Hello,

We supply unmanned aircraft to builders of public-safety and inspection systems, who add their own payload and software. We need a folding six-rotor drone with a built-in loudspeaker, so that a crew can address people on the ground. We expect to take 150 a year.

It must carry 5 kg of equipment besides its battery. The battery is ours: 12 lithium cells, 44.4 V nominal and 50.4 V full, up to 5 kg, 230 x 150 x 100 mm, with a QS8 plug. Without battery and payload the aircraft may weigh 11 kg. At full load we want total thrust of at least twice the take-off weight. If one motor stops, the pilot must still be able to land under control.

Ready to fly, it must fit in a circle of 2.2 m, blades included. Folded, it travels in a case of 800 x 700 mm inside and 850 mm high, standing on its own feet. One person must be able to fold and unfold it in the field without tools, and an arm must not be able to fold in flight.

The loudspeaker is rated 20 W and points down. Its lowest edge should stay at least 150 mm above the ground, because crews land in grass. The pilot needs a forward camera view, and the aircraft needs satellite positioning with a compass.

It works outdoors from -10 to 45 °C, normally in dry weather, but it will sometimes be caught in a shower. Landings are often hard; please allow for three times the weight on the feet. Our customers do their own repairs, so a damaged arm should be replaceable without taking the body apart.

Please tell us plainly where a target is missed or still has to be proved.

Regards,
Purchasing, unmanned systems

The designer's answer:

**What the brief loads**

The worst take-off mass is 11 + 5 + 5 = 21 kg, or 206 N.

- Hover takes 206 / 6 = 34 N a rotor. Twice the weight takes 69 N.
- If a motor stops, the opposite one is throttled back and four rotors carry 206 / 4 = 52 N each.
- I size each rotor for 90 N. That load also sizes arm, hinge and body.

**1. Rotor size and the 2.2 m circle**

The propellers are 608 mm across, on a 670 mm radius. Neighbouring tips clear by 670 - 608 = 62 mm, and the span is 2 x (670 + 304) = 1,948 mm. Propellers of 692 mm would fill the 2.2 m, but they need arms 84 mm longer. To keep the folded pods as far off the floor, the legs would have to grow as much, and the height would reach 818 of the 850 mm, which leaves little for padding.

Senses alternate round the ring. Opposite rotors therefore turn opposite ways, and shutting down such a pair leaves two of each sense. Their torques balance, but heading can then no longer be steered apart from tilt.

**2. Arms fold down, not sideways**

The hinges stand 228 mm from the centre and 228 mm from each other. An arm reaches 490 mm beyond its hinge, so folded sideways against the body it would run into the next hinge. Folded down 90 degrees it hangs beside the legs. The fold axis is 550 mm above the floor, which leaves 60 mm under the pod's nose.

**3. A hinge that thrust cannot open**

Full thrust gives 90 N x 442 mm = 39.8 N m at the hinge. A latch pin about 26 mm from the axis would take 1.5 kN, and a worn pin would let the arm go. Instead, thrust presses the tails of the socket's two tongues on the hinge block's floor.

- Floor force: 39.8 N m / 19 mm = 2.1 kN. The pivot bolt takes 2.2 kN.
- Bolt, 6 mm, A2-70: 1.1 kN x 4.5 mm / 21.2 mm³ = 233 MPa, plus 42 MPa from the disc springs' 1.2 kN, against 450 MPa proof.
- The lock carries only droop: about 0.85 kg x 9.81 x 442 mm = 3.7 N m, or 142 N on its 10 mm collar.

A spring of about 4 to 11 N holds the collar in. A 5 mm press on the button frees the arm, and a ramp on the tongue lets it snap in again as the arm is raised. Two nested disc springs give about 2.5 N m of friction. This slows a falling arm but does not hold it level, so the user keeps a hand under it.

**4. Two thin plates as the body**

At the hinge block the arm's moment is 90 N x 481 mm = 43 N m. Plates with 42 mm between their middles turn this into 1.03 kN in each, about 16 MPa across the lug's screw holes. A single 6 mm plate would also stand it, but it weighs half as much again as two of 2 mm and gives the boards no shelter.

Plates and tray are 7075-T6. Carbon laminate would save an estimated 0.7 kg, but our shop does not rout it. The side walls and the electronics deck carry little and are phenolic laminate.

**5. Carbon tubes where length costs mass**

Arms are 30 x 28 mm tube. At the socket's mouth they see 90 N x 389 mm / 639 mm³ = 55 MPa. Each is clamped and then pinned at both ends, so that a twist cannot tilt the thrust.

Legs and skids are 20 x 18 mm tube. At three times the weight, level on all four legs, each sees 155 N x 183 mm / 270 mm³ = 105 MPa at its socket's mouth, with the tray's help ignored; on one skid it is twice that. The tray ties the four legs together. Its own 100 N load gives about 56 MPa across the slots, and three times that in a hard landing.

**6. Direct-drive motors and folding blades**

| Per rotor | Needed | Given |
|---|---|---|
| Hover at 21 kg, 34.3 N | 3 x 34.3 / 90 = 1.14 N m | 1.17 N m rated |
| One motor out, 52 N | about 1.7 N m | 3 N m for a short time |
| Full thrust | about 3 N m at 5,670 rpm | 3 N m at 60 A |

A reducer would add mass and wear for torque that the 62 x 16 mm stator gives directly. A 15 mm stack would give 1.1 N m, which is 4% short; 16 mm gives 1.1 x 16 / 15 = 1.17 N m, for about 18 g more a motor. That clears the estimated need by only 3%, so the windings' heat in hover must still be measured at 45 °C. Two sealed 698-2RS bearings, 20 mm apart, carry the shaft. The bell's cap is also its fan.

A blade pulls outward with 0.04 kg x 0.12 m x (594/s)² = 1.7 kN. It turns on a steel sleeve held in the hub below and in a plate above, so the M4 screw carries none of that pull.

**7. Sound, sight and supply**

The loudspeaker hangs under the tray with its mouth 172 mm above the ground. The camera sits under the nose. The satellite receiver stands on a mast, with its top 157 mm above the body.

The battery feeds a distribution board with six XT60 outlets. Leads run inside each arm, under the lock's stem and over a 17 mm spool on the pivot; slack in the body pays out when the arm folds. The motors share no common fuse, since one that blew in flight would drop the aircraft. The frame is kept off both poles, so one chafed lead makes no short, but a second one of the other pole could start a fire. Each arm's branch therefore has its own 80 A fuse on the distribution board, which passes the 290 / 6 = 48 A that a branch draws at full thrust and stops one motor only. The two leads from the battery socket to the board lie ahead of these fuses and are unprotected. This is still open: each needs a chafe-proof sleeve, which is not in the model yet, and the buyer must tell us what in the battery cuts off a short in these leads.

**Making 150 a year**

- Plates, tray, walls and deck: milled from sheet.
- Hinge blocks, sockets, hubs and leg fittings: milled 6061-T6.
- Motor base, bell, shaft, lock pin, button and guide, pivot spool, blade sleeves and mast fittings: turned.
- Hub plates: laser cut, with the sleeve holes machined. Lock springs: coiled. Distribution and lamp boards: etched FR4; the distribution board is lacquered once its sockets and fuses are soldered, with the contacts masked. Foam pieces: cut.
- Pod shells: die-cast A380, 900 of each a year. Drafted walls; the motor's face and the tube's seat are machined.
- Blades: moulded PA6-GF30, 900 of each hand. Flutes under the neck keep its walls mouldable.
- Lens and horn: moulded. The horn is large and has to be smooth.
- Dome: formed from ASA sheet.
- Speaker case and lid, camera bracket and lead troughs: powder-printed PA12, with no tool to pay for.
- Bought: tubes, bearings, stators, magnets, controllers, radio, camera, connectors, fuses and screws.

**Assembly and service**

1. Fit clamps, eye bolts and loudspeaker to the tray; add legs, leg sockets and skids.
2. Fit the distribution board, sockets, posts and hinge blocks to the bottom plate; screw it on the legs.
3. Stand the walls in their slots and close the body with the top plate. Seal the walls' tabs and edges with silicone, and fill the mast's grommet with it round the lead.
4. Build and wire each arm on the bench, pass its plugs through the hinge, then fit spool, bolt and lock.
5. Plug in through the 190 mm hatch; add deck, flight controller, dome and propellers.

To change an arm, take off the dome, unplug the leads and undo the pivot and lock. The body stays closed.

**Check against the brief**

| Target | Verdict |
|---|---|
| 5 kg payload plus 5 kg battery | Strength met with the load centred: 3 x 56 = 168 MPa in the tray, against about 500 MPa yield. Room is short: 46 mm above the battery, and what the loudspeaker leaves free under the tray. We have to ask the buyer for the payload's size |
| Battery size and plug | Met: 242 mm between the strap eyes |
| 11 kg empty | Not shown yet: the estimate of 10.1 kg is only 8% below the limit, and it is over my own first budget of 8.75 kg; to be weighed |
| Thrust twice the weight | To be tested; sized for 540 / 206 = 2.6 |
| Landing with one motor out | To be tested; heading can no longer be steered apart from tilt, and torque is above the continuous rating, so land at once. The flight controller has still to be set to notice a dead motor, idle the opposite one and give up heading to keep tilt and height; to be proved on a tether first |
| 2.2 m circle | Met, 1,948 mm |
| Case 800 x 700 x 850 mm | Met: 696 x about 570 x 734 mm, on its own feet |
| Folding without tools, no folding in flight | Met: a 5 mm press frees an arm, thrust holds the hinge shut, and droop puts only 142 N / (10 x 3 mm) = 5 MPa on the lock's collar |
| Horn 150 mm above ground | Met, 172 mm |
| 20 W speaker, camera, positioning | Fitted. The compass is to be tested at full motor current and with the steel screws that hold it |
| Three times the weight on landing | To be tested. The legs see 105 MPa on a level landing and 210 MPa on one skid; their clamped joints and the plate above them need a drop test. Before that, the stress in this 2 mm plate must be worked out, with the tray's help: without that help, each leg turns 155 N x 202 mm = 31 N m into it, and twice that on one skid |
| -10 to 45 °C | To be tested; at 21 kg the motors hover only 3% below their continuous rating |
| Shower | Missed for now: rain can enter the body through the hinge blocks' channels. They need a soft seal that lets the leads slide as the arm folds and the plugs pass when an arm is changed. Its shape and drag have to be worked out and tried; the model has no such seal, and the aircraft cannot be released without it. The motors are open to their cooling air, so their bearings are sealed. Slots in the walls or windows in the hinge blocks' sides would let in more rain, so there are none; the distribution board is lacquered, and silicone seals the walls' tabs and the mast's lead. The whole is then to be tested in a shower, and the closed body's heat has to be measured |
| Arm replaceable | Met: the arm's plugs, 8.2 mm thick at most, pass the hinge's 9 mm trough, so neither plate comes off |

The clamp screws are a further weak spot. They get only 0.4 to 0.5 N m, because the usual M3 torque would overstress the thin rings. They need threadlocker and a torque driver at every repair, so both come with the aircraft.

design.py (build123d, millimetres) builds the pieces and their assembly, and ends with product, the parts list, where each made piece names the folder of its shop programs. Its other words: bodies: what moves as one, the first standing still; joins: how the copies of a body hold; joints: a tree, each at 0 in the pose drawn; after: joints that move first; holds_by: the pair that keeps a setting, or hand, or load; stops: copies that meet at the end of a range; springs: their two ends; cables: drawn only; order: each copy with the way it comes from, and how far; show: about six seconds of the product at work; in_place: wound, tied or threaded where it sits; carries: the load of its use; yearly: how many are made in a year; spec: the ratings, loads, sizes and flows of such a product; drives: what moves each axis; tools: tool points with their payload; balances: it walks, flies, swims or balances. Part 1 of 3:

FILE: design.py
"""Folding carbon hexacopter with loudspeaker. The nose points to -y."""

import functools
import math
from bisect import bisect
from itertools import accumulate

from build123d import *


def ring_of(radius, angles):
    return [(radius * math.cos(math.radians(a)), radius * math.sin(math.radians(a))) for a in angles]


# Layout. In an arm's frame x runs outward from the aircraft's centre and z up from the tube's axis.
ARM_Z = 555
ARMS = range(0, 360, 60)
SIDES = range(30, 360, 60)
CORNERS = range(45, 360, 90)
ROTOR_R = 670
ROTOR_TURNS = (90, 89, 94, 93, 95, 91)  # each hub against its arm
SENSES = (1, -1, 1, -1, 1, -1)  # 1 turns anticlockwise, seen from above
BUTTON_SIDES = (-1, -1, 1, 1, 1, -1)

# Threads: clearance hole, tap drill and pitch
CLEAR = {3: 3.4, 4: 4.5}
CORE = {3: 2.5, 4: 3.3, 5: 4.2}
PITCH = {3: 0.5, 4: 0.7, 5: 0.8, 6.35: 0.706, 8: 1, 10: 0.75}
SHORT_THREAD, SHORT_DRILL, LONG_THREAD, LONG_DRILL = 6, 7, 6.8, 7.6  # depths of blind M3 holes
LEAD_IN = 0.4
SLIT = 1.2
GLUE = 0.04  # on the diameter
PRESS = 0.03  # on the diameter
LUG_BLEND_R, SPOT_FACE = 6.5, 6  # where a clamp's lug meets its ring, and its screws' seats

# Body
PLATE_T, GAP = 2, 40
DECK_UNDER, DECK_OVER = -GAP / 2, GAP / 2  # inner faces of the two plates
APOTHEM, LUG_END, LUG_W, LUG_R, LUG_BLEND = 175, 215, 40, 3, 25
HATCH_D = 190
BLOCK_SCREWS = [(x, y) for x in (168, 189, 210) for y in (-15, 15)]
EDGE_POST_R, POST_D = 165, 6
WALL_R, WALL_L = 171, 154
TAB_X, TAB_L, TAB_SLOT, TAB_LEAD_IN = 45, 20, (26, 2.3), 0.5
DOME_R, DOME_H, DOME_BAND, DOME_KNUCKLE_R, DOME_T, DOME_ROOT_R = 111, 96, 6, 80, 1.8, 3
FLANGE_R, DOME_SCREW_R = 125, 119
GASKET_D, GASKET_BORE, GASKET_FREE, GASKET_T = 249, 226, 3, 2  # soft sponge, squeezed down to four spacers
DOME_SCREWS, EDGE_POSTS = ring_of(DOME_SCREW_R, CORNERS), ring_of(EDGE_POST_R, SIDES)

# Hinge
BLOCK_X0, BLOCK_X1, BLOCK_W, NOSE_W, CHANNEL_W = 162, 216, 36, 30, 22
PIVOT_X, PIVOT_Z, PIVOT_D, NOSE_R, NOSE_TOP = 228, -5, 6, 8, 15
FLOOR_Z, PIVOT_BORE = PIVOT_Z - NOSE_R, PIVOT_D + 0.03
FLOOR_WINDOW_X, FLOOR_WINDOW = 185, (34, 16)
LOCK_X, LOCK_Z, LOCK_D, STEM_D, LOCK_TRAVEL = 205, 7, 10, 4, 5
SLEEVE_X0, SLEEVE_X1, SLEEVE_D, SLEEVE_FLOOR = 237, 281, 34, 3
TONGUE_T, TONGUE_R, NOTCH_D, WASHER_T, SIDE_PLAY = 4, 23.5, LOCK_D + 0.2, 0.5, 0.04  # the pivot's nut takes up the play
RAMP_L, RAMP_LAND, RAMP_X = 10, 0.5, -19  # each tongue's tail pushes the lock's collar aside as the arm comes up
FORK_FLARE = (1.5, 0.6)
PIVOT_DISC, PIVOT_SQUEEZE = (12.5, 6.2, 0.7, 1), 0.2  # DIN 2093 A; two nested ones press with 1.2 kN, and the nut is set to 2.5 N m of friction, which brakes the arm and keeps it folded
SPOOL_D = 17  # takes that force from tongue to tongue, and the leads bend over it
TROUGH_X0, TROUGH_X1, TROUGH_W, TROUGH_WALL, TROUGH_TOP, TROUGH_FOOT = 192, 218.5, 12, 1.5, 11, 3  # keeps the leads from under the tongues
TONGUES_W = CHANNEL_W - 2 * WASHER_T - SIDE_PLAY
WAY_W, WAY_H, WAY_Z = TONGUES_W - 2 * TONGUE_T, 20, 1
PINCH_X0, PINCH_X1, PINCH_W, PINCH_LOW, PINCH_Z, PINCH_SCREWS = 255, 277, 12, -22.5, -19, (260, 272)  # the screws get 0.5 N m
COLLAR_L, PIN_HEAD, PIN_SLOT, PIN_RELIEF, PIN_THREAD = 10.5, (12, 2), (1.6, 1), (2.3, 1.1), 5
GUIDE_FLANGE, GUIDE_FLOOR = (12, 0.8), 1.5
BUTTON_D, BUTTON_H, SKIRT_D, SKIRT_L, SPRING_RECESS = 12, 4.7, 8, 6, (6.4, 5.2)
BUTTON_Y = BLOCK_W / 2 + GUIDE_FLANGE[1] + LOCK_TRAVEL  # underside of its head
SPRING_D, SPRING_WIRE, SPRING_COILS, SPRING_FREE = 6, 0.6, 5, 13.2
SPRING_Y0, SPRING_Y1 = CHANNEL_W / 2 + GUIDE_FLOOR, BUTTON_Y - SKIRT_L + SPRING_RECESS[1]
FOLD = 90
SLACK = 40  # how far an arm's leads bow aside in the body, which pays out what folding takes

# Arm tube and pod. The pod's origin is on the rotor's axis, level with the tube's.
TUBE_D, TUBE_WALL, TUBE_PLAY, TUBE_STOP = 30, 1, 0.1, 1.5
POD_START, POD_STOP, POD_NOSE_R, POD_WALL, POD_DRAFT = -84, -40, 47, 2.2, 2
TUBE_X0, TUBE_X1 = SLEEVE_X0 + SLEEVE_FLOOR, ROTOR_R + POD_STOP
# Each arm is clamped in a jig, motor seat parallel to the fold axis; there the tube is drilled through socket and pod, and pinned to both
TUBE_PIN, SOCKET_PIN_X, POD_PIN_X = (3, 1.8, 4), 249, -52
RIB_R, GROOVE_R, RIBS, RIB_X0, RIB_PITCH, POD_COLLAR = 18, 17, 10, -79, 3.6, (19.5, 2)
POD_BORE = TUBE_D - 0.04  # the shells nip the tube
EAR_SCREWS, EAR_Y, EAR_R, EAR_UP, EAR_DOWN, CLAMP_GAP = (-78.5, -69.5), 19.5, 4.5, 7, 6, 0.3  # the screws get 0.5 N m
NOSE_SCREWS, NOSE_SEAT, NOSE_BOSS_D, NOSE_WELL_D = [(28, -16), (28, 16)], 4, 7, 6.6
# x, half width, depth, height, fullness above and below
POD_ROWS = [(-45, 16.5, 16.5, 16.5, 2, 2), (-36, 21.5, 17, 17.5, 2.2, 2.3), (-22, 31, 16, 16.5, 2.8, 3), (-4, 36, 15, 15.5, 3, 2.8),
            (12, 34, 14.2, 15.5, 3.2, 2.8), (24, 27.5, 12.5, 16.5, 4.5, 3.2), (33, 22.5, 10, 16.5, 7, 4), (41, 21, 8, 12.5, 7, 5), (49, 20.5, 6.8, 7.5, 7, 5)]
POD_ROOM = [(-42, 13.5, 13.5, 13.5, 2, 2), (-36, 18.5, 14, 13, 2.2, 2.3), (-22, 28.3, 13.5, 12, 2.8, 3), (-4, 33.7, 12.8, 12, 3, 2.8),
            (12, 31.7, 12, 12, 3.2, 2.8), (24, 25, 10.3, 12, 4.5, 3.2), (33, 20.2, 7.8, 12, 7, 4), (41, 18.8, 5.8, 9.8, 7, 5), (49, 18.3, 4.8, 5.3, 7, 5)]
SEAT_Z, SEAT_R, SEAT_T, RECESS_D, POD_FLOOR = 14, 33.5, 3, 69, -10
FIN_X0, FIN_PITCH, FIN_LOWS, FIN_ROOT, FIN_TIP = -20, 5, (-17.5, -17.5, -17.5, -17.5, -17.5, -17, -16.5, -16, -15), (56, 2.6), (50, 1.6)
LENS_W, LENS_H, LENS_T, LENS_BACK, LENS_FLANGE, LENS_PLAY = 30, 9, 1.6, 37, 1.6, 0.3
LAMP_BOARD, LAMP_CORNER, LAMP_RISE = (36, 15, 1), 4, 2.5  # it fills the nose behind the lens, and its copper cools the LEDs
LAMP_PADS = [(1.5, -2.4), (-1.5, -2.4)]  # from the lens's middle
ESC, ESC_X, ESC_BLOCK = (43, 32, 10), -9, (8, 24, 6.5)  # the block at its back holds the motor's three sockets
BULLET, BULLET_SLEEVE, BULLET_X, BULLET_Z = (3.5, 7), (4.8, 8), ESC_X - ESC[0] / 2 + 1 + ESC_BLOCK[0], 3.2  # 3.5 mm bullet plugs
PHASES, BUSH_D, BUSH_BORE, BUSH_FLANGE = ring_of(26, (-18, 0, 18)), 5.5, 4, (7, 0.8)  # a bush for each phase lead

# Motor 6216; heights in the pod's frame
PILOT_D, PILOT_H, MOTOR_PCD = 24, 2, 35
MOTOR_SCREWS = ring_of(MOTOR_PCD / 2, CORNERS)
BASE_D, BASE_T, BOSS_D, STEM_POST_D, BASE_BORE = 66, 2, 43, 26, 16
STATOR_Z, STATOR_D, STATOR_H, SLOTS, TOOTH_W, TOOTH_ROOT_R, SHOE_T, COIL_H = 23, 62, 16, 24, 2.6, 21.5, 1.2, 2.4
STATOR_TOP = STATOR_Z + STATOR_H
STATOR_WINDOW, STATOR_SPOKES, SPOKE_W = (15, 19), 6, 3
POLES, MAGNET_W, AIR_GAP, COMB_H = 28, 6, 0.4, 3
SHAFT_D, BEARING_D, BEARING_W, RACE_D = 8, 19, 6, 11.5  # 698 bearings
BEARING_GRIP, BEARING_PLAY, SEAT_PLAY = 0.006, 0.03, 0.1  # k5 on the shaft; the outer rings are bonded, the upper one off its shoulder
BEARING_ZS = (SEAT_Z - 1, STATOR_TOP - BEARING_W)
SPACER_D, SPACER_BORE, SPACER_L = 10.5, 8.1, BEARING_ZS[1] - BEARING_ZS[0] - BEARING_W
YOKE_D, YOKE_BORE, YOKE_Z0, YOKE_Z1 = 69, 65.8, 18.5, 42
CAP_D, CAP_Z0, CAP_RIM, CAP_TOP, CAP_FLAT_D, CAP_NOSE_D = 70, 39.5, 46.5, 49, 32, 11.4
FAN_Z, FAN_SLOTS, FAN_W = 45, 12, 8  # air comes in under the yoke, rises between the coils and leaves over it
FAN_EYE_R, FAN_CORNER, COIL_ROOM = 18, 3.2, (14, 62)
SHAFT_SEAT_D, SHAFT_GRIP, SHAFT_HEAD, SHAFT_THREAD, SHAFT_DRILL = 9, 0.02, (12, 1.5), 11, 13
SHAFT_END = BEARING_ZS[0] + 0.4  # short of the ring's face, so that the screw clamps both inner rings

# Propeller
HUB_PCD, HUB_D, HUB_T, HUB_W, PAD_D, PAD_H, HUB_POST = 23, 31, 3, 18, 16, 4.5, (7, 14)
HUB_SCREWS = [(HUB_PCD / 2, 0), (0, HUB_PCD / 2), (-HUB_PCD / 2, 0), (0, -HUB_PCD / 2)]
BLADE_X, ROOT_D, ROOT_T, ROOT_DRAFT = 25, 19, 10, 6
PIVOT_SEAT, JOURNAL, SLEEVE_FLANGE, SLEEVE_SPIGOT = 8, (7.95, 13.7), (10, 1), (6, 2.8)  # a blade's sleeve: pressed in the hub, piloted in the plate
SLEEVE_THREAD, SLEEVE_RECESS, ROOT_BORE = 12, (11, 1.1), 8.2
FLUTE, FLUTE_X, FLUTE_Y, FLUTE_Z, FLUTE_SLOPE = (23, 3), 15.5, 3.6, -1, 12  # two flutes run out under the neck, along its load, and keep its walls mouldable
NYLON_WASHER, SHIM = (PAD_D, ROOT_BORE, 1), (14, 8, 0.5)  # DIN 988; the shim is picked in steps of 0.1 so that the discs are squeezed 0.6 together
DISC_SPRING = (16, 8.2, 0.4, 0.9)  # DIN 2093 C; two in series press with 140 N
SHIM_Z = 2 * NYLON_WASHER[2] + ROOT_T
DISCS_Z = (SHIM_Z + SHIM[2] + JOURNAL[1]) / 2  # where the two meet, above the pad
HUB_RECESS = (SHAFT_HEAD[0] + 0.06, SHAFT_HEAD[1] + 0.2)  # pilots on the shaft's head
HUB_H = PAD_H + JOURNAL[1]
HUB_PLATE_T, HUB_PLATE_W, HUB_WAIST_R = 3.04, 20, 5
BLADE_Z = CAP_TOP + PAD_H + NYLON_WASHER[2] + ROOT_T / 2
# The neck thins down from the root's thickness, and the blade rises from it, so that its 1.7 kN of centrifugal pull takes out most of the thrust's moment.
# along the blade from its pivot, leading edge y and z, trailing edge y and z, thickness, trailing edge's thickness, share of the thickness above the chord
BLADE_ROWS = [(2, 7.5, 0, -7.5, 0, 11.5, 6, 0.5), (7, 8.8, 0, -8.8, 0, 11.4, 6, 0.5), (11, 10, 0.6, -11, -0.6, 8.6, 4.2, 0.5), (13.5, 10.8, 1.6, -16.5, -2.5, 7.4, 2, 0.55),
              (17, 12, 3.2, -21.5, -6.5, 6, 1, 0.7), (24, 14, 5, -23.5, -8.5, 5, 0.9, 0.75), (40, 17, 8, -24, -7.5, 4.4, 0.9, 0.75), (65, 19, 9, -23, -7.5, 4.4, 0.9, 0.75),
              (125, 18, 8.5, -19.5, -3.5, 3.8, 0.9, 0.75), (215, 13, 5.5, -14.5, -0.5, 2.7, 0.9, 0.75), (262, 9, 4.5, -11.5, 1.5, 2.1, 0.9, 0.75), (274, 6, 4.3, -10.5, 2, 1.8, 0.9, 0.75),
              (279, 1, 4, -8.5, 2.7, 1.4, 0.9, 0.75)]
BLADE_AHEAD, BLADE_BACK, STOW_AHEAD = 130, 96, 115

# Landing gear. A leg's fittings have z up the leg and x outward.
SKID_X, SKID_L, FOAM_D, LEG_Y, LEG_LEAN, LEG_D, LEG_WALL = 328, 520, 40, 65, 21.5, 20, 1
SKID_Z, FOAM_BORE = FOAM_D / 2, LEG_D - 0.6
LEAN_SIN, LEAN_COS = math.sin(math.radians(LEG_LEAN)), math.cos(math.radians(LEG_LEAN))
LEG_REACH = (ARM_Z + DECK_UNDER - PLATE_T - SKID_Z) / LEAN_COS  # skid's axis to the bottom plate
LEG_TOP_X = SKID_X - LEG_REACH * LEAN_SIN
FITTING_D, LUG_T, LUG_SCREW, LUG_OUT = 25, 12, 15.5, 19.5  # the pinch screws of leg sockets, tray clamps and tees get 0.4 N m
TEE_H, TEE_FLOOR, TEE_LUG_TOP, TEE_SCREW_Z = 38, 12, 29, 22
SKID_BOLT_Z, SKID_BOLT_HOLE = 3, 3.1  # through tee and skid, which is drilled from the tee
SKID_PLUG, SKID_PLUG_HOLE = (23, 2, 12), (13, 11)
FOAM_L = SKID_L / 2 - LEG_Y - LUG_OUT
SOCKET_L, SOCKET_FLOOR, SOCKET_EARS, SOCKET_EAR_LOW, SOCKET_SCREW_ZS, SOCKET_SLIT_Z, SAW_D = 52, 12, (-22, 25), (8, 21), (-47, -37), -9, 40
SAW_X = 3 - LEG_D / 2 - SAW_D / 2
SOCKET_SCREWS, SOCKET_THREAD, SOCKET_DRILL = (-14, 20), 9.1, 10.2
LEG_L = LEG_REACH - SOCKET_FLOOR - TEE_FLOOR
CLAMP_Z, CLAMP_H, CLAMP_ARM, CLAMP_ARM_W, CLAMP_STEP, CLAMP_SCREW_Z = 390, 24, 44, 14, 17, 6
CLAMP_UP = (CLAMP_Z - SKID_Z) / LEAN_COS
CLAMP_X = SKID_X - CLAMP_UP * LEAN_SIN

# Tray
TRAY, TRAY_R, TRAY_T, TRAY_TOP = (326, 268), 50, 2, 382
TRAY_UNDER = TRAY_TOP - TRAY_T
TRAY_SCREW_XS = (147, 157)
SLOT, SLOT_X, SLOT_ROWS, SLOT_PITCH = (30, 10), 27, 7, 27.5
STRAP_SLOT, STRAP_XS, STRAP_Y = (5.5, 31), (75, 84.5, 94), 60
RAIL, RAIL_X = (28, 214, 5), 57
EYES = [(x, y) for x in (-48, 48) for y in (-123, 123)]  # a battery of 240 mm lies between them
EYE_D, EYE_WIRE, EYE_COLLAR, EYE_SHANK = 23, 4, (11, 3), 8
LABEL, LABEL_X = (42, 88, 0.61), -132

# Loudspeaker; its origin is on its axis at the horn's top
SPEAKER_Y, SPEAKER_Z, SPEAKER_WALL, SPEAKER_DRAFT = -20, 266, 2, 1
CASE_D, CASE_H, NECK_D, NECK_H, CASE_SHOULDER, PANEL_W, PANEL_R, PANEL_Z, PANEL_CORNER = 95, 76, 80, 12, 24, 48, 49.5, 26, 5
SPEAKER_SCREWS, HANGER_W, HANGER_H = (0, 19, 38), 18, TRAY_UNDER - SPEAKER_Z - CASE_H
TAPPING_PILOT, PILOT_TAPER, TAPPING_GRIP, SPEAKER_BOSS_D, HORN_SCREW_R, LID_SCREW_R = 2.4, 0.06, 12, 6, 35, 50
HORN_SCREWS, LID_SCREWS = ring_of(HORN_SCREW_R, CORNERS), ring_of(LID_SCREW_R, CORNERS)
# depth, half width, half depth at the corners, bulge of the long and of the short sides
HORN_ROWS = [(0, 37, 27, 16, 7), (20, 40, 28, 16, 5), (45, 47, 31, 16, 4), (70, 62, 34, 16, 3), (86, 77, 37, 17, 3), (94, 81, 38, 17, 3)]
HORN_CORNER, HORN_EDGE_R = 4, 2
HORN_DECK, THROAT_D, DRIVER = 3, 48, (58, 44)
SPEAKER_LEAD_D, LEAD_NOTCH_W, LEAD_NOTCH_Z, TIE_UP, TIE_TURN = 4, 4.4, CASE_H - 3.2, 440, 240  # the lead is laid in a notch under the lid, and tied to a leg

# Nose camera; its origin is under the bottom plate
CAMERA_Y, CAMERA_FOOT, CAMERA_NECK, CAMERA_STEM, CAMERA_DROP = -162, (46, 26, 8), (22, 18, 18), (14, 14), 38
CAMERA_SCREWS, CAMERA_PAD, CAMERA_FOOT_R = (-17, 17), (40, 18, 3), 2.5
CAMERA_GROMMET, CAMERA_LEAD_Z, CAMERA_NOTCH_W = (0, -137), 12, 5  # the lead runs up behind the bracket
CAMERA_BACK, CAMERA_BACK_SCREWS, CAMERA_BACK_Z = (32, 3, 15), (-10, 10), 7
CAMERA, BARREL_X, BARREL = (40, 18, 18), -10, (17, 12)

# Mast
MAST_X, MAST_D, MAST_TOP, MAST_SINK = 147, 5, 144, 4
MAST_FLAT, MAST_TONGUE, SEAT_SLOT = (0.5, 9), 3, (6.5, 3.1)  # a flat for the foot's screw and a tongue in the seat keep the compass's heading
FOOT_STEPS = [(19, 28), (14, 38), (9, 54)]  # diameter, height
FOOT_SCREWS, FOOT_SET_Z = (-6, 6), 9
MAST_GROMMET = (MAST_X, 22)  # the lead is taped to the mast's back
ANTENNA_SEAT, ANTENNA_NECK, ANTENNA, ANTENNA_SEAM = (26, 2), (8, 12), (36, 36, 11), (4, 0.5)
ANTENNA_SCREWS, ANTENNA_THREAD = (-9, 9), 5.5

# Electronics
BOARD_AF, BOARD_T, BOARD_POST_R, LOW_POST, HIGH_POST = 124, 2, 60, 10, 20
STACK_POST, TIE_STRAP, TIE_HEAD = (5.5, 6, 0.75), (2.5, 1), (5, 4.7, 3.6)
BOARD_POSTS = ring_of(BOARD_POST_R, (30, 150, 210, 330))
BOARD_Z = DECK_UNDER + LOW_POST
SHELF, SHELF_SLOT, SHELF_SLOT_X, SHELF_Z = (116, 80), (56, 10), 37, BOARD_Z + BOARD_T + HIGH_POST
XT60, XT60_R, XT60_PINS, XT60_NOSE = (17, 15.5, 8.2), 47, 7.2, 7  # AMASS XT60PW; XT60_R is its back
XT60_PIN_R, XT60_HOLE, BATTERY_HOLE = XT60_R + 1.7, 2.7, 4.4
FUSE, FUSE_X = (16, 9, 7), 33  # one in each arm's branch
CONTROLLER, PAD_T = (48, 72, 17), 3
CONTROLLER_Z = SHELF_Z + PLATE_T + PAD_T
PLUG_L, PLUG_T, PLUG_IN, PORT_Z, JACK_WALL = 8, 4.5, 4, 8, 0.8
PLUG_W = {"Supply": 10.3, "Signal": 9, "Radio": 7.8, "Camera": 6.5, "Speaker": 8}  # JST GH of 6, 5, 4 and 3 ways, and JST PH of 3: each fits its own socket only
PORTS, SUPPLY_PORT = [(24, 0, 0), (24, 22, 0), (-24, 22, 180), (-24, 0, 180), (-24, -22, 180), (24, -22, 0), (10, 36, 90), (-10, -36, 270)], (10, -36, 270)
RADIO, RADIO_Y, RADIO_PORT_Y, RADIO_PORTS = (64, 38, 14), -104, 14, {"Radio": -14, "Signal": 0, "Camera": 14}
COAX_PIN, COAX_SLEEVE, COAX_Z = (2.4, 3), (4, 8), 4  # MMCX
AERIALS, AERIAL, SMA_THREAD, SMA_BODY, SMA_HOLE = [(-100, 125), (100, 125)], (10, 22, 7, 105), (6.35, 11), 8, 6.5  # SMA, 1/4-36; both whips hang under the body
INLET, INLET_Y, INLET_FLANGE, INLET_SCREWS, INLET_PINS = (30, 16, 30), 130, (48, 18, 3), (-20, 20), 14  # QS8 anti-spark socket
GROMMET_HOLE, GROMMET = 12, (16, 8, 2)
OUTLET_AT, OUTLET_HOLE = (108, 25), 10.2  # a sealed M8 socket, coding A, where the loudspeaker is unplugged
OUTLET_THREAD, OUTLET_MATE, OUTLET_FLANGE, OUTLET_NUT = 10, 8, (13, 2), (12, 2.5)
OUTLET_FACE, OUTLET_TAIL, OUTLET_CUP, OUTLET_DEEP, OUTLET_CORE = 8, 7, 3, 7, 5.4
OUTLET_SPOTS, OUTLET_PIN = ring_of(1.7, (30, 150, 270)), 1
M8_REACH, M8_RING, M8_CUP, M8_BODY, M8_GLAND = 6.5, (10, 11), (6.5, 5.6), (12.5, 43), (10, 5)  # its cable plug
BATTERY_PADS, JACKS = [(-7, 55), (7, 55)], {"Supply": (9, -55), "Radio": (-9, -55), "Speaker": (37, 21)}

ON = (Align.CENTER, Align.CENTER, Align.MIN)
UNDER = (Align.CENTER, Align.CENTER, Align.MAX)


def across(y=0):
    """A sketch plane with x to the right and z up, at y; it extrudes toward -y."""
    return Plane.XZ.offset(-y)


def half_section(points):
    """A face of (r, z) points, to revolve about z."""
    with BuildSketch(Plane.XZ) as face:
        Polygon(*points, align=None)
    return face.sketch


def patch(x0, x1, width, corner=0):
    with BuildSketch() as face, Locations(((x0 + x1) / 2, 0)):
        RectangleRounded(x1 - x0, width, corner) if corner else Rectangle(x1 - x0, width)
    return face.sketch


def tube(outer, bore, length):
    with BuildPart() as piece:
        with BuildSketch():
            Circle(outer / 2)
            Circle(bore / 2, mode=Mode.SUBTRACT)
        extrude(amount=length)
    return piece.part


def slab(length, width, height, corner):
    with BuildPart() as piece:
        with BuildSketch():
            RectangleRounded(length, width, corner)
        extrude(amount=height)
    return piece.part


def tap_hole(d, thread, drilled):
    """A blind tapped hole down from z = 0: the thread at its major diameter, the rest of the drilled hole and its point."""
    r = CORE[d] / 2
    with BuildPart() as hole:
        revolve(half_section([(0, 0), (d / 2, 0), (d / 2, -thread), (r, -thread), (r, -drilled), (0, -drilled - 0.6 * r)]), Axis.Z)
    return hole.part


def pinch_holes(places, width):
    """For screws across a slit at y = 0: a seat and a clearance hole on the +y side, and a tapped hole beyond."""
    with BuildPart() as holes:
        with Locations(across()), Locations(*places):
            Cylinder(CLEAR[3] / 2, width / 2, align=UNDER)
            Cylinder(1.5, width, align=ON)
        with Locations(across(width / 2)), Locations(*places):
            Cylinder(SPOT_FACE / 2, width, align=UNDER)
    return holes.part


# Body

def body_plate():
    """The outline and the holes that both plates share."""
    with BuildSketch() as face:
        RegularPolygon(APOTHEM, 6, major_radius=False)
        with PolarLocations(LUG_END / 2, len(ARMS)):
            Rectangle(LUG_END, LUG_W)
        fillet(face.vertices().filter_by(lambda v: math.hypot(v.X, v.Y) < LUG_END), LUG_BLEND)
        fillet(face.vertices().filter_by(lambda v: math.hypot(v.X, v.Y) > LUG_END), LUG_R)
        with PolarLocations(0, len(ARMS)), Locations(*BLOCK_SCREWS):
            Circle(CLEAR[3] / 2, mode=Mode.SUBTRACT)
        with Locations(*EDGE_POSTS, *DOME_SCREWS):
            Circle(CLEAR[3] / 2, mode=Mode.SUBTRACT)
        with PolarLocations(WALL_R, len(SIDES), SIDES[0]), Locations((0, -TAB_X), (0, TAB_X)):
            SlotOverall(*TAB_SLOT, rotation=90, mode=Mode.SUBTRACT)
    return face.sketch


def slot_edges(face):
    """The rims of the walls' slots in a plate's face."""
    rim = 2 * TAB_SLOT[0] + (math.pi - 2) * TAB_SLOT[1]
    return [edge for wire in face.inner_wires() if abs(wire.length - rim) < 0.01 for edge in wire.edges()]


def make_top_plate():
    with BuildPart() as plate:
        extrude(body_plate(), PLATE_T)
        chamfer(slot_edges(plate.faces().sort_by(Axis.Z)[0]), TAB_LEAD_IN)
        Hole(HATCH_D / 2)
        with Locations(*[(MAST_X + x, 0) for x in FOOT_SCREWS]):
            Hole(CLEAR[3] / 2)
        with Locations(MAST_GROMMET):
            Hole(GROMMET_HOLE / 2)
    return plate.part


LEG_SOCKET_HOLES = [(s * (LEG_TOP_X + x), y) for s in (-1, 1) for y in (-LEG_Y, LEG_Y) for x in SOCKET_SCREWS]


def inlet_window():
    with BuildSketch() as face, Locations((0, INLET_Y)):
        RectangleRounded(INLET[0] + 0.6, INLET[1] + 0.6, 3.3)
    return face.sketch


def make_bottom_plate():
    with BuildPart() as plate:
        extrude(body_plate(), PLATE_T)
        chamfer(slot_edges(plate.faces().sort_by(Axis.Z)[-1]), TAB_LEAD_IN)
        with Locations(*LEG_SOCKET_HOLES):
            Hole(CLEAR[4] / 2)
        with Locations(*BOARD_POSTS, *[(x, INLET_Y) for x in INLET_SCREWS], *[(x, CAMERA_Y) for x in CAMERA_SCREWS]):
            Hole(CLEAR[3] / 2)
        for places, d in (([CAMERA_GROMMET], GROMMET_HOLE), ([OUTLET_AT], OUTLET_HOLE), (AERIALS, SMA_HOLE)):
            with Locations(*places):
                Hole(d / 2)
        extrude(inlet_window(), PLATE_T, mode=Mode.SUBTRACT)
    return plate.part


def make_side_wall():
    with BuildPart() as wall:
        with BuildSketch() as face:
            Rectangle(WALL_L, GAP)
            with GridLocations(2 * TAB_X, 0, 2, 1):
                Rectangle(TAB_L, GAP + 2 * PLATE_T - 0.4)
            fillet(face.vertices().filter_by(lambda v: abs(v.X) < WALL_L / 2 - 1 and abs(abs(v.Y) - GAP / 2) < 0.01), 1.3)
        extrude(amount=PLATE_T)
    return wall.part


def make_shelf():
    with BuildPart() as shelf:
        with BuildSketch():
            RectangleRounded(*SHELF, 8)
            with GridLocations(2 * SHELF_SLOT_X, 0, 2, 1):
                SlotOverall(*SHELF_SLOT, rotation=90, mode=Mode.SUBTRACT)
        extrude(amount=PLATE_T)
        with Locations(*BOARD_POSTS):
            Hole(CLEAR[3] / 2)
    return shelf.part


def dome_section(inset, rim=0):
    """Half of what lies inside the dome's outer skin, or inset from it, with the flange and a rim beyond it."""
    flange, band, knuckle = DOME_T - inset, DOME_R - inset, DOME_KNUCKLE_R - inset
    out, rise = DOME_R - DOME_KNUCKLE_R, DOME_H - DOME_BAND
    crown = (out ** 2 + rise ** 2 - DOME_KNUCKLE_R ** 2) / (2 * (rise - DOME_KNUCKLE_R))  # tangent to the knuckle
    meet = math.atan2(crown - rise, out)
    blend = (out + knuckle * math.cos(meet), DOME_BAND + knuckle * math.sin(meet))
    with BuildSketch(Plane.XZ) as face:
        with BuildLine():
            Polyline((0, DOME_H - inset), (0, -1), (FLANGE_R + rim, -1), (FLANGE_R + rim, flange), (band + 0.5, flange), (band, DOME_BAND))
            RadiusArc((band, DOME_BAND), blend, -knuckle)
            RadiusArc(blend, (0, DOME_H - inset), inset - crown)
        make_face()
        fillet(face.vertices().sort_by_distance((band + 0.5, flange))[0], DOME_ROOT_R + inset)
    return face.sketch


def make_dome():
    with BuildPart() as dome:
        revolve(dome_section(0), Axis.Z)
        revolve(dome_section(DOME_T, 1), Axis.Z, mode=Mode.SUBTRACT)
        with Locations(*DOME_SCREWS):
            Hole(CLEAR[3] / 2)
    return dome.part


def make_dome_gasket():
    with BuildPart() as gasket:
        add(tube(GASKET_D, GASKET_BORE, GASKET_FREE))
        with Locations(*DOME_SCREWS):
            Hole(POST_D / 2)
    return gasket.part


# Hinge. Block and socket are built about the fold axis, the lock's pieces about theirs.

def hinge_xz(x, z):
    return x - PIVOT_X, z - PIVOT_Z


BLOCK_TAPS = [Location((x - PIVOT_X, y, z - PIVOT_Z), (turn, 0, 0)) for x, y in BLOCK_SCREWS for z, turn in ((DECK_OVER, 0), (DECK_UNDER, 180))]


def block_side():
    with BuildSketch() as face:
        Polygon(*[hinge_xz(*p) for p in [(BLOCK_X0, DECK_UNDER), (BLOCK_X1, DECK_UNDER), (BLOCK_X1, FLOOR_Z), (PIVOT_X + NOSE_R, FLOOR_Z), (PIVOT_X + NOSE_R, NOSE_TOP),
                                         (BLOCK_X1 + 5, NOSE_TOP), (BLOCK_X1 - 1, DECK_OVER), (BLOCK_X0, DECK_OVER)]], align=None)
        for corner, radius in (((PIVOT_X + NOSE_R, FLOOR_Z), NOSE_R), ((PIVOT_X + NOSE_R, NOSE_TOP), 2), ((BLOCK_X1, FLOOR_Z), 3.5), ((BLOCK_X1 + 5, NOSE_TOP), 7)):
            fillet(face.vertices().sort_by_distance(hinge_xz(*corner))[0], radius)
    return face.sketch


def fork_gap():
    return patch(BLOCK_X1 - PIVOT_X, 2 * NOSE_R, CHANNEL_W, 3.3)


def floor_window():
    with BuildSketch() as face, Locations((FLOOR_WINDOW_X - PIVOT_X, 0)):
        RectangleRounded(*FLOOR_WINDOW, 5)
    return face.sketch


def fork_flare():
    (long, wide), half = FORK_FLARE, CHANNEL_W / 2
    with BuildSketch() as face:
        Polygon((NOSE_R - long, -half), (NOSE_R, -half - wide), (NOSE_R, half + wide), (NOSE_R - long, half), align=None)
    return face.sketch


def make_hinge_block():
    with BuildPart() as block:
        extrude(across() * block_side(), BLOCK_W / 2, both=True)
        with Locations((BLOCK_X0 - PIVOT_X, 0, FLOOR_Z - PIVOT_Z)):  # the channel, whose floor takes the thrust
            Box(100, CHANNEL_W, GAP, align=(Align.MIN, Align.CENTER, Align.MIN), mode=Mode.SUBTRACT)
        extrude(fork_gap(), GAP, both=True, mode=Mode.SUBTRACT)
        extrude(fork_flare(), GAP, both=True, mode=Mode.SUBTRACT)
        with Locations(*[(BLOCK_X1 - PIVOT_X, s * (NOSE_W + 10) / 2, 0) for s in (-1, 1)]):  # the narrower nose
            Box(30, 10, 2 * GAP, align=(Align.MIN, Align.CENTER, Align.CENTER), mode=Mode.SUBTRACT)
        extrude(floor_window(), -GAP, mode=Mode.SUBTRACT)
        for place, d, width in (((0, 0), PIVOT_BORE, NOSE_W), (hinge_xz(LOCK_X, LOCK_Z), LOCK_D, BLOCK_W)):
            for side in (Plane.XZ, Plane.XZ.reverse()):
                with Locations(Plane((place[0], 0, place[1]), z_dir=side.z_dir).offset(width / 2)):
                    CounterSinkHole(d / 2, d / 2 + LEAD_IN, width / 2, 90)
        with Locations(*BLOCK_TAPS):
            add(tap_hole(3, LONG_THREAD, LONG_DRILL), mode=Mode.SUBTRACT)
    return block.part


def socket_end(lug=True):
    """The sleeve seen along the arm, about the tube's axis."""
    with BuildSketch() as face:
        Circle(SLEEVE_D / 2)
        if lug:
            Rectangle(PINCH_W, -PINCH_LOW, align=(Align.CENTER, Align.MAX))
            fillet(face.vertices().filter_by(lambda v: PINCH_LOW + 1 < v.Y < -1), LUG_BLEND_R)
            fillet(face.vertices().group_by(Axis.Y)[0], 1)
    return face.sketch


def tongue_side():
    with BuildSketch() as face:
        Circle(TONGUE_R)
        with Locations((SLEEVE_X0 - PIVOT_X, -PIVOT_Z)):
            Rectangle(60, -2 * FLOOR_Z, align=(Align.MAX, Align.CENTER), mode=Mode.INTERSECT)
            Rectangle(15, -2 * FLOOR_Z, align=(Align.MAX, Align.CENTER))
        with Locations(hinge_xz(LOCK_X, LOCK_Z)):  # the notch for the lock's collar
            Circle(NOTCH_D / 2, mode=Mode.SUBTRACT)
    return face.sketch


def along_arm(x):
    """A plane square to the tube's axis, at x in the arm's frame."""
    return Plane((x - PIVOT_X, 0, -PIVOT_Z), (0, 1, 0), (1, 0, 0))


def cable_way(inset=0.0):
    with BuildSketch() as face, Locations((0, WAY_Z)):
        RectangleRounded(WAY_W - 2 * inset, WAY_H - 2 * inset, 5 - inset)
    return face.sketch


def tongue_ramp(side):
    """What is cut from a tongue's outer face, seen along the arm."""
    with BuildSketch() as face:
        Polygon((side * (WAY_W / 2 + RAMP_LAND), FLOOR_Z), (side * TONGUES_W / 2, FLOOR_Z), (side * TONGUES_W / 2, FLOOR_Z + RAMP_L), align=None)
    return face.sketch


def make_arm_socket():
    with BuildPart() as socket:
        extrude(along_arm(SLEEVE_X0) * socket_end(False), SLEEVE_X1 - SLEEVE_X0)
        extrude(along_arm(PINCH_X0) * socket_end(), PINCH_X1 - PINCH_X0)
        for y in (TONGUES_W / 2, -WAY_W / 2):
            extrude(across(y) * tongue_side(), TONGUE_T)
        with Locations(along_arm(SLEEVE_X1)):
            CounterSinkHole((TUBE_D + TUBE_PLAY) / 2, TUBE_D / 2 + 0.5, SLEEVE_X1 - TUBE_X0, 90)
        extrude(along_arm(SLEEVE_X0) * cable_way(), SLEEVE_FLOOR, mode=Mode.SUBTRACT)
        with Locations((SLEEVE_X0 - PIVOT_X, 0, -PIVOT_Z)):
            Box(SLEEVE_X1 - SLEEVE_X0, SLIT, 30, align=(Align.MIN, Align.CENTER, Align.MAX), mode=Mode.SUBTRACT)
        for side in (1, -1):
            extrude(along_arm(PIVOT_X + RAMP_X) * tongue_ramp(side), TONGUE_R, dir=(-1, 0, 0), mode=Mode.SUBTRACT)
            with Locations(Plane((0, side * TONGUES_W / 2, 0), z_dir=(0, side, 0))):
                CounterSinkHole(PIVOT_BORE / 2, PIVOT_BORE / 2 + LEAD_IN, TONGUE_T, 90)
        with Locations(across()), Locations(hinge_xz(SOCKET_PIN_X, 0)):
            Cylinder(TUBE_PIN[0] / 2, SLEEVE_D, align=UNDER, mode=Mode.SUBTRACT)
        add(pinch_holes([hinge_xz(x, PINCH_Z) for x in PINCH_SCREWS], PINCH_W), mode=Mode.SUBTRACT)
    return socket.part


def spool_section():
    half, bore, rim = WAY_W / 2 - 0.01, PIVOT_D / 2 + 0.1, SPOOL_D / 2
    return [(bore + LEAD_IN, -half), (rim - LEAD_IN, -half), (rim, LEAD_IN - half), (rim, half - LEAD_IN), (rim - LEAD_IN, half), (bore + LEAD_IN, half), (bore, half - LEAD_IN), (bore, LEAD_IN - half)]


def make_pivot_spool():
    return turned(spool_section())


def make_lead_trough():  # it stands between the tongues with its foot in the floor's window, and the lock's stem crosses it above the leads
    floor, window_end = FLOOR_Z - PIVOT_Z, FLOOR_WINDOW_X + FLOOR_WINDOW[0] / 2
    with BuildPart() as trough:
        extrude(Plane.XY.offset(floor) * patch(TROUGH_X0 - PIVOT_X, TROUGH_X1 - PIVOT_X, TROUGH_W, 1), TROUGH_TOP - FLOOR_Z)
        extrude(Plane.XY.offset(floor + TROUGH_WALL) * patch(BLOCK_X0 - PIVOT_X, 0, TROUGH_W - 2 * TROUGH_WALL), GAP, mode=Mode.SUBTRACT)
        extrude(Plane.XY.offset(floor) * patch(TROUGH_X0 - PIVOT_X - 1, window_end - PIVOT_X - 0.3, FLOOR_WINDOW[1] - 0.6, 4.7), -TROUGH_FOOT)
        with Locations(across()), Locations(hinge_xz(LOCK_X, LOCK_Z)):
            Hole(STEM_D / 2 + 0.6)
    return trough.part


def lock_pin_section():  # its collar fills the notch of one tongue until the button pushes it aside
    (head, high), (neck, relief), low, collar, end = PIN_HEAD, PIN_RELIEF, -BLOCK_W / 2, LOCK_D / 2 - 0.025, SPRING_Y1 + PIN_THREAD
    return [(0, low - high), (head / 2 - 0.3, low - high), (head / 2, low - high + 0.3), (head / 2, low), (collar, low), (collar, low + COLLAR_L - LEAD_IN), (collar - LEAD_IN, low + COLLAR_L),
            (STEM_D / 2, low + COLLAR_L), (STEM_D / 2, SPRING_Y1), (neck / 2, SPRING_Y1), (neck / 2, SPRING_Y1 + relief), (1.5, SPRING_Y1 + relief), (1.5, end - LEAD_IN), (1.5 - LEAD_IN, end), (0, end)]


def guide_section():
    (flange, high), low, top, seat, bore, pocket = GUIDE_FLANGE, CHANNEL_W / 2, BLOCK_W / 2, (LOCK_D + PRESS) / 2, STEM_D / 2 + 0.05, SKIRT_D / 2 + 0.1
    return [(bore, low), (seat - LEAD_IN, low), (seat, low + LEAD_IN), (seat, top), (flange / 2, top), (flange / 2, top + high), (pocket, top + high), (pocket, SPRING_Y0), (bore, SPRING_Y0)]


def button_section():
    low, top, recess = BUTTON_Y - SKIRT_L, BUTTON_Y + BUTTON_H, SPRING_RECESS[0] / 2
    return [(recess, low), (SKIRT_D / 2, low), (SKIRT_D / 2, BUTTON_Y), (BUTTON_D / 2, BUTTON_Y), (BUTTON_D / 2, top - 1), (BUTTON_D / 2 - 1, top), (1.5, top), (1.5, SPRING_Y1), (recess, SPRING_Y1)]


def turned(section):
    with BuildPart() as piece:
        revolve(half_section(section), Axis.Z)
    return piece.part


def make_lock_pin():
    with BuildPart() as pin:
        revolve(half_section(lock_pin_section()), Axis.Z)
        with Locations((0, 0, -BLOCK_W / 2 - PIN_HEAD[1])):  # for the screwdriver
            Box(PIN_HEAD[0], *PIN_SLOT, align=ON, mode=Mode.SUBTRACT)
    return pin.part


def make_button_guide():
    return turned(guide_section())


def make_lock_button():
    return turned(button_section())


def make_lock_spring():
    return tube(SPRING_D, SPRING_D - 2 * SPRING_WIRE, SPRING_Y1 - SPRING_Y0)


def make_arm_tube():
    with BuildPart() as arm:
        add(tube(TUBE_D, TUBE_D - 2 * TUBE_WALL, TUBE_X1 - TUBE_X0))
        with Locations(Plane((0, 0, SOCKET_PIN_X - TUBE_X0), z_dir=(0, 1, 0)), Plane((0, 0, ROTOR_R + POD_PIN_X - TUBE_X0), z_dir=(1, 0, 0))):
            Cylinder(TUBE_PIN[0] / 2, TUBE_D, align=ON, mode=Mode.SUBTRACT)
    return arm.part


# Pod: two die-cast shells that clamp the tube. side is 1 for the upper and -1 for the lower.

def even(rows, count):
    """Rows at even steps, on curves that pass through the given ones and never overshoot them."""
    steps = [math.hypot(b[0] - a[0], max(abs(v - u) for u, v in zip(a[1:], b[1:]))) for a, b in zip(rows, rows[1:])]
    rates = [[(v - u) / h for u, v in zip(a, b)] for a, b, h in zip(rows, rows[1:], steps)]
    slopes = [rates[0], *([2 * p * q / (p + q) if p * q > 0 else 0 for p, q in zip(a, b)] for a, b in zip(rates, rates[1:])), rates[-1]]
    out = []
    for k, h in enumerate(steps):
        parts = count(h)
        for t in (i / parts for i in range(parts)):
            out.append([(1 + 2 * t) * (1 - t) ** 2 * a + t * (1 - t) ** 2 * h * p + t * t * (3 - 2 * t) * b + t * t * (t - 1) * h * q for a, b, p, q in zip(rows[k], rows[k + 1], slopes[k], slopes[k + 1])])
    return [*out, rows[-1]]


def arch(x, half, high, power, foot):
    """A section of a shell: a full arch from z = foot up or down to high, leaning in by the draft."""
    lean = 1.5 * math.tan(math.radians(POD_DRAFT)) * abs(high)
    turns = [k * math.pi / 400 for k in range(401)]
    rise = [abs(math.sin(t)) ** (2 / power) if 0 < k < 400 else 0 for k, t in enumerate(turns)]
    fine = [Vector(x, (half - lean * r) * math.copysign(abs(math.cos(t)) ** (2 / power), math.cos(t)), foot + (high - foot) * r) for t, r in zip(turns, rise)]
    run = [0, *accumulate((b - a).length for a, b in zip(fine, fine[1:]))]
    spots = [(bisect(run, s := run[-1] * k / 16) - 1, s) for k in range(1, 16)]
    points = [fine[0], *(fine[i] + (fine[i + 1] - fine[i]) * ((s - run[i]) / (run[i + 1] - run[i])) for i, s in spots), fine[-1]]
    ways = [Vector(0, -lean, way * high).normalized() * (run[-1] / 16) for way in (1, -1)]
    return Wire([Edge.make_spline(points, ways, parameters=list(range(17)), scale=False), Edge.make_line(fine[-1], fine[0])])


def hull(rows, side, foot):
    return Solid.make_loft([arch(x, half, high if side > 0 else -low, above if side > 0 else below, foot) for x, half, low, high, above, below in even(rows, lambda h: round(h / 5))])


def drafted(face, z0, z1, draft=POD_DRAFT):
    """A sketch at z0, extruded to z1 and narrowing on its way."""
    with BuildPart() as piece:
        extrude(Plane.XY.offset(z0) * face, abs(z1 - z0), dir=(0, 0, z1 - z0), taper=draft)
    return piece.part


def discs(places, d):
    with BuildSketch() as face, Locations(*places):
        Circle(d / 2)
    return face.sketch


def before_nose(radius, side):
    """All that lies ahead of the pod's round nose."""
    slope = 25 * math.tan(math.radians(POD_DRAFT))
    with BuildPart() as ahead:
        revolve(half_section([(radius + slope, -25 * side), (70, -25 * side), (70, 25 * side), (radius - slope, 25 * side)]).rotate(Axis.Z, -45), Axis.Z, 90)
    return ahead.part


@functools.cache
def pod_outside(side, stock=0.0):
    """The shell as a solid; stock is left on the motor's seat."""
    grooves = [(RIB_X0 + k * RIB_PITCH + dx, r) for k in range(RIBS) for dx, r in ((-1.1, RIB_R), (-0.5, GROOVE_R), (0.5, GROOVE_R), (1.1, RIB_R))]
    collar = [(POD_START, POD_COLLAR[0]), (POD_START + POD_COLLAR[1], POD_COLLAR[0]), (POD_START + POD_COLLAR[1] + 0.7, RIB_R)]
    with BuildPart() as shell:
        with BuildSketch():
            Polygon((POD_START, 0), *collar, *grooves, (POD_STOP - 2, RIB_R), (POD_STOP + 3, GROOVE_R - 2), (POD_STOP + 3, 0), align=None)
        revolve(axis=Axis.X if side > 0 else -Axis.X, revolution_arc=180)
        split(bisect_by=Plane((POD_START, 0, 0), z_dir=(1, 0, -side * math.tan(math.radians(POD_DRAFT)))))
        add(drafted(patch(EAR_SCREWS[0] - EAR_R, EAR_SCREWS[1] + EAR_R, 2 * (EAR_Y + EAR_R), EAR_R - 0.5), 0, EAR_UP if side > 0 else -EAR_DOWN))
        add(hull(POD_ROWS, side, 0))
        add(before_nose(POD_NOSE_R, side), mode=Mode.SUBTRACT)
        if side > 0:
            add(drafted(discs([(0, 0)], 2 * SEAT_R), 5, SEAT_Z + stock))
            add(drafted(discs([(0, 0)], RECESS_D - 0.2), SEAT_Z + stock + 6, SEAT_Z + stock, 3), mode=Mode.SUBTRACT)
        else:
            for k, low in enumerate(FIN_LOWS):
                with BuildSketch(Plane.XY.offset(-4)), Locations((FIN_X0 + k * FIN_PITCH, 0)):
                    SlotOverall(*FIN_ROOT, rotation=90)
                with BuildSketch(Plane.XY.offset(low)), Locations((FIN_X0 + k * FIN_PITCH, 0)):
                    SlotOverall(*FIN_TIP, rotation=90)
                loft()
            add(drafted(discs(NOSE_SCREWS, NOSE_WELL_D + 1.6), FIN_LOWS[0], -NOSE_SEAT, 3), mode=Mode.SUBTRACT)
    return shell.part

@functools.cache
def pod_room(side, stock=0.0):
    """What the die's core forms: the tube's seat, where stock is left, the bay, and the lens's window."""
    roof, sill = (SEAT_Z - SEAT_T, LENS_H / 2 + LENS_PLAY) if side > 0 else (POD_FLOOR, -LENS_H / 2)
    with BuildPart() as room:
        add(hull(POD_ROOM, side, -side))
        split(bisect_by=Plane((0, 0, roof), z_dir=(0, 0, -side)))
        add(drafted(patch(LENS_BACK - 3, POD_NOSE_R, LENS_W + 2 * LENS_FLANGE + 1.2, 1), -side, sill, 3))
        add(before_nose(POD_NOSE_R - POD_WALL, side), mode=Mode.SUBTRACT)
        add(drafted(patch(LENS_BACK, POD_NOSE_R + 4, LENS_W + 0.8), -side, sill, 3))
        with BuildPart(mode=Mode.PRIVATE) as seat:
            with Locations(Plane.YZ.offset(POD_START - 4)):
                Cylinder(POD_BORE / 2 - stock, POD_STOP - POD_START + 4, align=ON)
                Cylinder(TUBE_D / 2 - TUBE_STOP, POD_STOP - POD_START + 6, align=ON)
            split(bisect_by=Plane((0, 0, -side), z_dir=(0, 0, side)))
        add(seat.part)
        if side > 0:
            add(drafted(patch(POD_START - 4, POD_STOP + 2, 2 * (EAR_Y + EAR_R) + 6), -1, CLAMP_GAP, 10))
        boss = NOSE_BOSS_D + 1.5 if side > 0 else NOSE_WELL_D + 6
        add(drafted(discs(NOSE_SCREWS, boss), roof + side, 0, 3), mode=Mode.SUBTRACT)
    return room.part


EAR_HOLES = [(x, y) for x in EAR_SCREWS for y in (-EAR_Y, EAR_Y)]
NOSE_THREAD, NOSE_DRILL = 7, 8


def make_pod_upper():
    with BuildPart() as shell:
        add(pod_outside(1))
        add(pod_room(1), mode=Mode.SUBTRACT)
        with Locations((0, 0, SEAT_Z)):
            Cylinder(RECESS_D / 2, SEAT_Z, align=ON, mode=Mode.SUBTRACT)
            CounterSinkHole(PILOT_D / 2, PILOT_D / 2 + LEAD_IN, SEAT_Z, 90)
            with Locations(*MOTOR_SCREWS):
                Hole(CLEAR[4] / 2, SEAT_Z)
            with Locations(*PHASES):
                Hole(BUSH_D / 2, SEAT_Z / 2)
        with Locations(*EAR_HOLES):
            Hole(CLEAR[3] / 2)
        with Locations(*[Location((x, y, 0), (180, 0, 0)) for x, y in NOSE_SCREWS]):
            add(tap_hole(3, NOSE_THREAD, NOSE_DRILL), mode=Mode.SUBTRACT)
    return shell.part


def make_pod_lower():
    with BuildPart() as shell:
        add(pod_outside(-1))
        add(pod_room(-1), mode=Mode.SUBTRACT)
        with Locations(*EAR_HOLES):
            Hole(1.5)
        with Locations(*NOSE_SCREWS):
            Hole(CLEAR[3] / 2)
        with Locations((POD_PIN_X, 0)):
            Hole(TUBE_PIN[0] / 2)
    return shell.part


def make_lens():
    with BuildPart() as lens:
        with BuildSketch() as plan:
            Circle(POD_NOSE_R + 0.6)
            add(patch(LENS_BACK, 2 * POD_NOSE_R, LENS_W), mode=Mode.INTERSECT)
            add(patch(LENS_BACK, LENS_BACK + 2, LENS_W + 2 * LENS_FLANGE))
            with BuildSketch(mode=Mode.SUBTRACT):
                Circle(POD_NOSE_R + 0.6 - LENS_T)
                add(patch(0, 2 * POD_NOSE_R, LENS_W - 2 * LENS_T), mode=Mode.INTERSECT)
        extrude(amount=LENS_H / 2, taper=1, both=True)
    return lens.part


def make_lamp_board():
    with BuildPart() as board:
        with BuildSketch(), Locations((0, LAMP_RISE)):
            RectangleRounded(*LAMP_BOARD[:2], LAMP_CORNER)
        extrude(amount=LAMP_BOARD[2])
    return board.part


# Motor; its pieces are built in the pod's frame

def base_section():
    pilot, seat, post, low = PILOT_D / 2 - 0.02, (BEARING_D + BEARING_PLAY) / 2, (STEM_POST_D - GLUE) / 2, SEAT_Z - PILOT_H
    return [(seat + LEAD_IN, low), (pilot - LEAD_IN, low), (pilot, low + LEAD_IN), (pilot, SEAT_Z), (BASE_D / 2, SEAT_Z), (BASE_D / 2, SEAT_Z + BASE_T), (BOSS_D / 2, SEAT_Z + BASE_T),
            (BOSS_D / 2, STATOR_Z), (post, STATOR_Z), (post, STATOR_TOP - LEAD_IN), (post - LEAD_IN, STATOR_TOP), (seat + LEAD_IN, STATOR_TOP), (seat, STATOR_TOP - LEAD_IN),
            (seat, BEARING_ZS[1] - SEAT_PLAY), (BASE_BORE / 2, BEARING_ZS[1] - SEAT_PLAY), (BASE_BORE / 2, BEARING_ZS[0] + BEARING_W), (seat, BEARING_ZS[0] + BEARING_W), (seat, low + LEAD_IN)]


def make_motor_base():
    with BuildPart() as base:
        revolve(half_section(base_section()), Axis.Z)
        with Locations(*MOTOR_SCREWS):
            Hole(2)
        with Locations(*PHASES):
            Hole(BUSH_D / 2)
    return base.part


def make_bearing_spacer():  # takes the shaft screw's force from one inner ring to the other
    return tube(SPACER_D, SPACER_BORE, SPACER_L)


def yoke_section():
    outer, bore = YOKE_D / 2, YOKE_BORE / 2
    return [(bore, YOKE_Z0), (outer, YOKE_Z0), (outer, YOKE_Z1), (bore + 0.3, YOKE_Z1), (bore, YOKE_Z1 - 0.3)]


def make_rotor_yoke():
    return turned(yoke_section())


def cap_section():
    bore, spigot = SHAFT_SEAT_D / 2, (YOKE_BORE - GLUE) / 2
    return [(bore, STATOR_TOP), (CAP_NOSE_D / 2, STATOR_TOP), (CAP_NOSE_D / 2, CAP_Z0), (spigot - LEAD_IN, CAP_Z0), (spigot, CAP_Z0 + LEAD_IN), (spigot, YOKE_Z1), (CAP_D / 2, YOKE_Z1),
            (CAP_D / 2, CAP_RIM - 0.5), (CAP_D / 2 - 0.5, CAP_RIM), (CAP_FLAT_D / 2, CAP_TOP), (bore + LEAD_IN, CAP_TOP), (bore, CAP_TOP - LEAD_IN)]


def make_bell_cap():
    with BuildPart() as cap:
        revolve(half_section(cap_section()), Axis.Z)
        with BuildSketch(Plane.XY.offset(YOKE_Z1)):  # room for the windings
            Circle(COIL_ROOM[1] / 2)
            Circle(COIL_ROOM[0] / 2, mode=Mode.SUBTRACT)
        extrude(amount=CAP_Z0 - YOKE_Z1, mode=Mode.SUBTRACT)
        with BuildSketch(Plane.XY.offset(FAN_Z)), PolarLocations(0, FAN_SLOTS):  # the fan's channels
            add(patch(FAN_EYE_R, CAP_D, FAN_W, FAN_CORNER))
        extrude(amount=CAP_Z0 - FAN_Z, mode=Mode.SUBTRACT)
        with Locations(*HUB_SCREWS):
            Hole(1.5)
    return cap.part


def shaft_section():
    (head, high), seat, journal = SHAFT_HEAD, (SHAFT_SEAT_D + SHAFT_GRIP) / 2, (SHAFT_D + BEARING_GRIP) / 2
    return [(0, SHAFT_END), (journal - 0.3, SHAFT_END), (journal, SHAFT_END + 0.3), (journal, CAP_Z0), (seat, CAP_Z0 + 1), (seat, CAP_TOP), (head / 2, CAP_TOP),
            (head / 2, CAP_TOP + high - 0.3), (head / 2 - 0.3, CAP_TOP + high), (0, CAP_TOP + high)]


def make_motor_shaft():
    with BuildPart() as shaft:
        revolve(half_section(shaft_section()), Axis.Z)
        with Locations(Location((0, 0, SHAFT_END), (180, 0, 0))):
            add(tap_hole(5, SHAFT_THREAD, SHAFT_DRILL), mode=Mode.SUBTRACT)
    return shaft.part


# Propeller

def hub_outline():
    with BuildSketch() as face:
        Circle(HUB_D / 2)
        SlotCenterToCenter(2 * BLADE_X, HUB_W)
        fillet(face.vertices().filter_by(lambda v: abs(math.hypot(v.X, v.Y) - HUB_D / 2) < 0.01 and abs(v.Y) > 1), 6)
    return face.sketch


def hub_post():
    return patch(-HUB_POST[0] / 2, HUB_POST[0] / 2, HUB_POST[1], 2)


def make_hub():
    with BuildPart() as hub:
        extrude(hub_outline(), HUB_T)
        with GridLocations(2 * BLADE_X, 0, 2, 1):
            Cylinder(PAD_D / 2, PAD_H, align=ON)
        with Locations(*[Location((x, 0, 0), (180, 0, 0)) for x in (-BLADE_X, BLADE_X)]):
            CounterBoreHole(PIVOT_SEAT / 2, SLEEVE_RECESS[0] / 2, SLEEVE_RECESS[1], PAD_H)
        extrude(hub_post(), HUB_H)
        Cylinder(HUB_RECESS[0] / 2, HUB_RECESS[1], align=ON, mode=Mode.SUBTRACT)
        with Locations(*HUB_SCREWS):
            Hole(CLEAR[3] / 2)
        with Locations((0, 0, HUB_H)):
            add(tap_hole(3, SHORT_THREAD, SHORT_DRILL), mode=Mode.SUBTRACT)
    return hub.part


def make_hub_plate(pilot=SLEEVE_SPIGOT[0]):
    with BuildPart() as plate:
        with BuildSketch():
            SlotCenterToCenter(2 * BLADE_X, HUB_PLATE_W)
            with GridLocations(HUB_PCD, HUB_PLATE_W + HUB_WAIST_R, 2, 2):
                Circle(HUB_WAIST_R, mode=Mode.SUBTRACT)
        extrude(amount=HUB_PLATE_T)
        Hole(CLEAR[3] / 2)
        with GridLocations(2 * BLADE_X, 0, 2, 1):
            Hole(pilot / 2)
    return plate.part


def sleeve_section():  # z = 0 is the hub's pad
    (flange, thick), (journal, long), (spigot, high), seat = SLEEVE_FLANGE, JOURNAL, SLEEVE_SPIGOT, (PIVOT_SEAT + PRESS) / 2
    low, top, pilot = SLEEVE_RECESS[1] - thick - PAD_H, long + high, spigot / 2 - 0.02
    return [(CORE[4] / 2, low), (flange / 2, low), (flange / 2, low + thick), (seat, low + thick), (seat, -LEAD_IN), (journal / 2, 0), (journal / 2, long - 0.2), (journal / 2 - 0.2, long),
            (pilot, long), (pilot, top - 0.3), (pilot - 0.3, top), (2, top), (2, top - SLEEVE_THREAD), (CORE[4] / 2, top - SLEEVE_THREAD)]


def make_blade_sleeve():  # the blade turns on it, and its bolt only keeps the plate down
    return turned(sleeve_section())


def blade_rows():
    return even(BLADE_ROWS, lambda h: max(round(h / 12), 2))


def aerofoil(x, y0, z0, y1, z1, thick, land, above):
    """A section from the leading edge (y0, z0) to a blunt trailing edge (y1, z1)."""
    def point(u, share):
        swell = 2.6 * math.sqrt(u) * (1 - u)
        return Vector(x, y0 + (y1 - y0) * u, z0 + (z1 - z0) * u + share * swell * (thick - land * 0.58) + math.copysign(land / 2, share) * math.sqrt(u))

    spots = [(k / 8) ** 2 for k in range(1, 9)]
    points = [*[point(u, above) for u in spots[::-1]], Vector(x, y0, z0), *[point(u, above - 1) for u in spots]]
    return Wire([Edge.make_spline(points, parameters=list(range(17))), Edge.make_line(points[-1], points[0])])


def blade_flutes():
    floor = Plane(Location((FLUTE_X, 0, FLUTE_Z), (0, FLUTE_SLOPE, 0)))
    with BuildPart() as flutes:
        with BuildSketch(Plane.XY.offset(-0.8 * ROOT_T)), Locations((FLUTE_X, -FLUTE_Y), (FLUTE_X, FLUTE_Y)):
            SlotOverall(*FLUTE)
        extrude(amount=1.2 * ROOT_T, taper=2)
        split(bisect_by=floor, keep=Keep.BOTTOM)
        fillet(flutes.edges().filter_by(floor).filter_by(lambda e: abs(floor.to_local_coords(e.center()).Z) < 0.01), FLUTE[1] / 3)
    return flutes.part
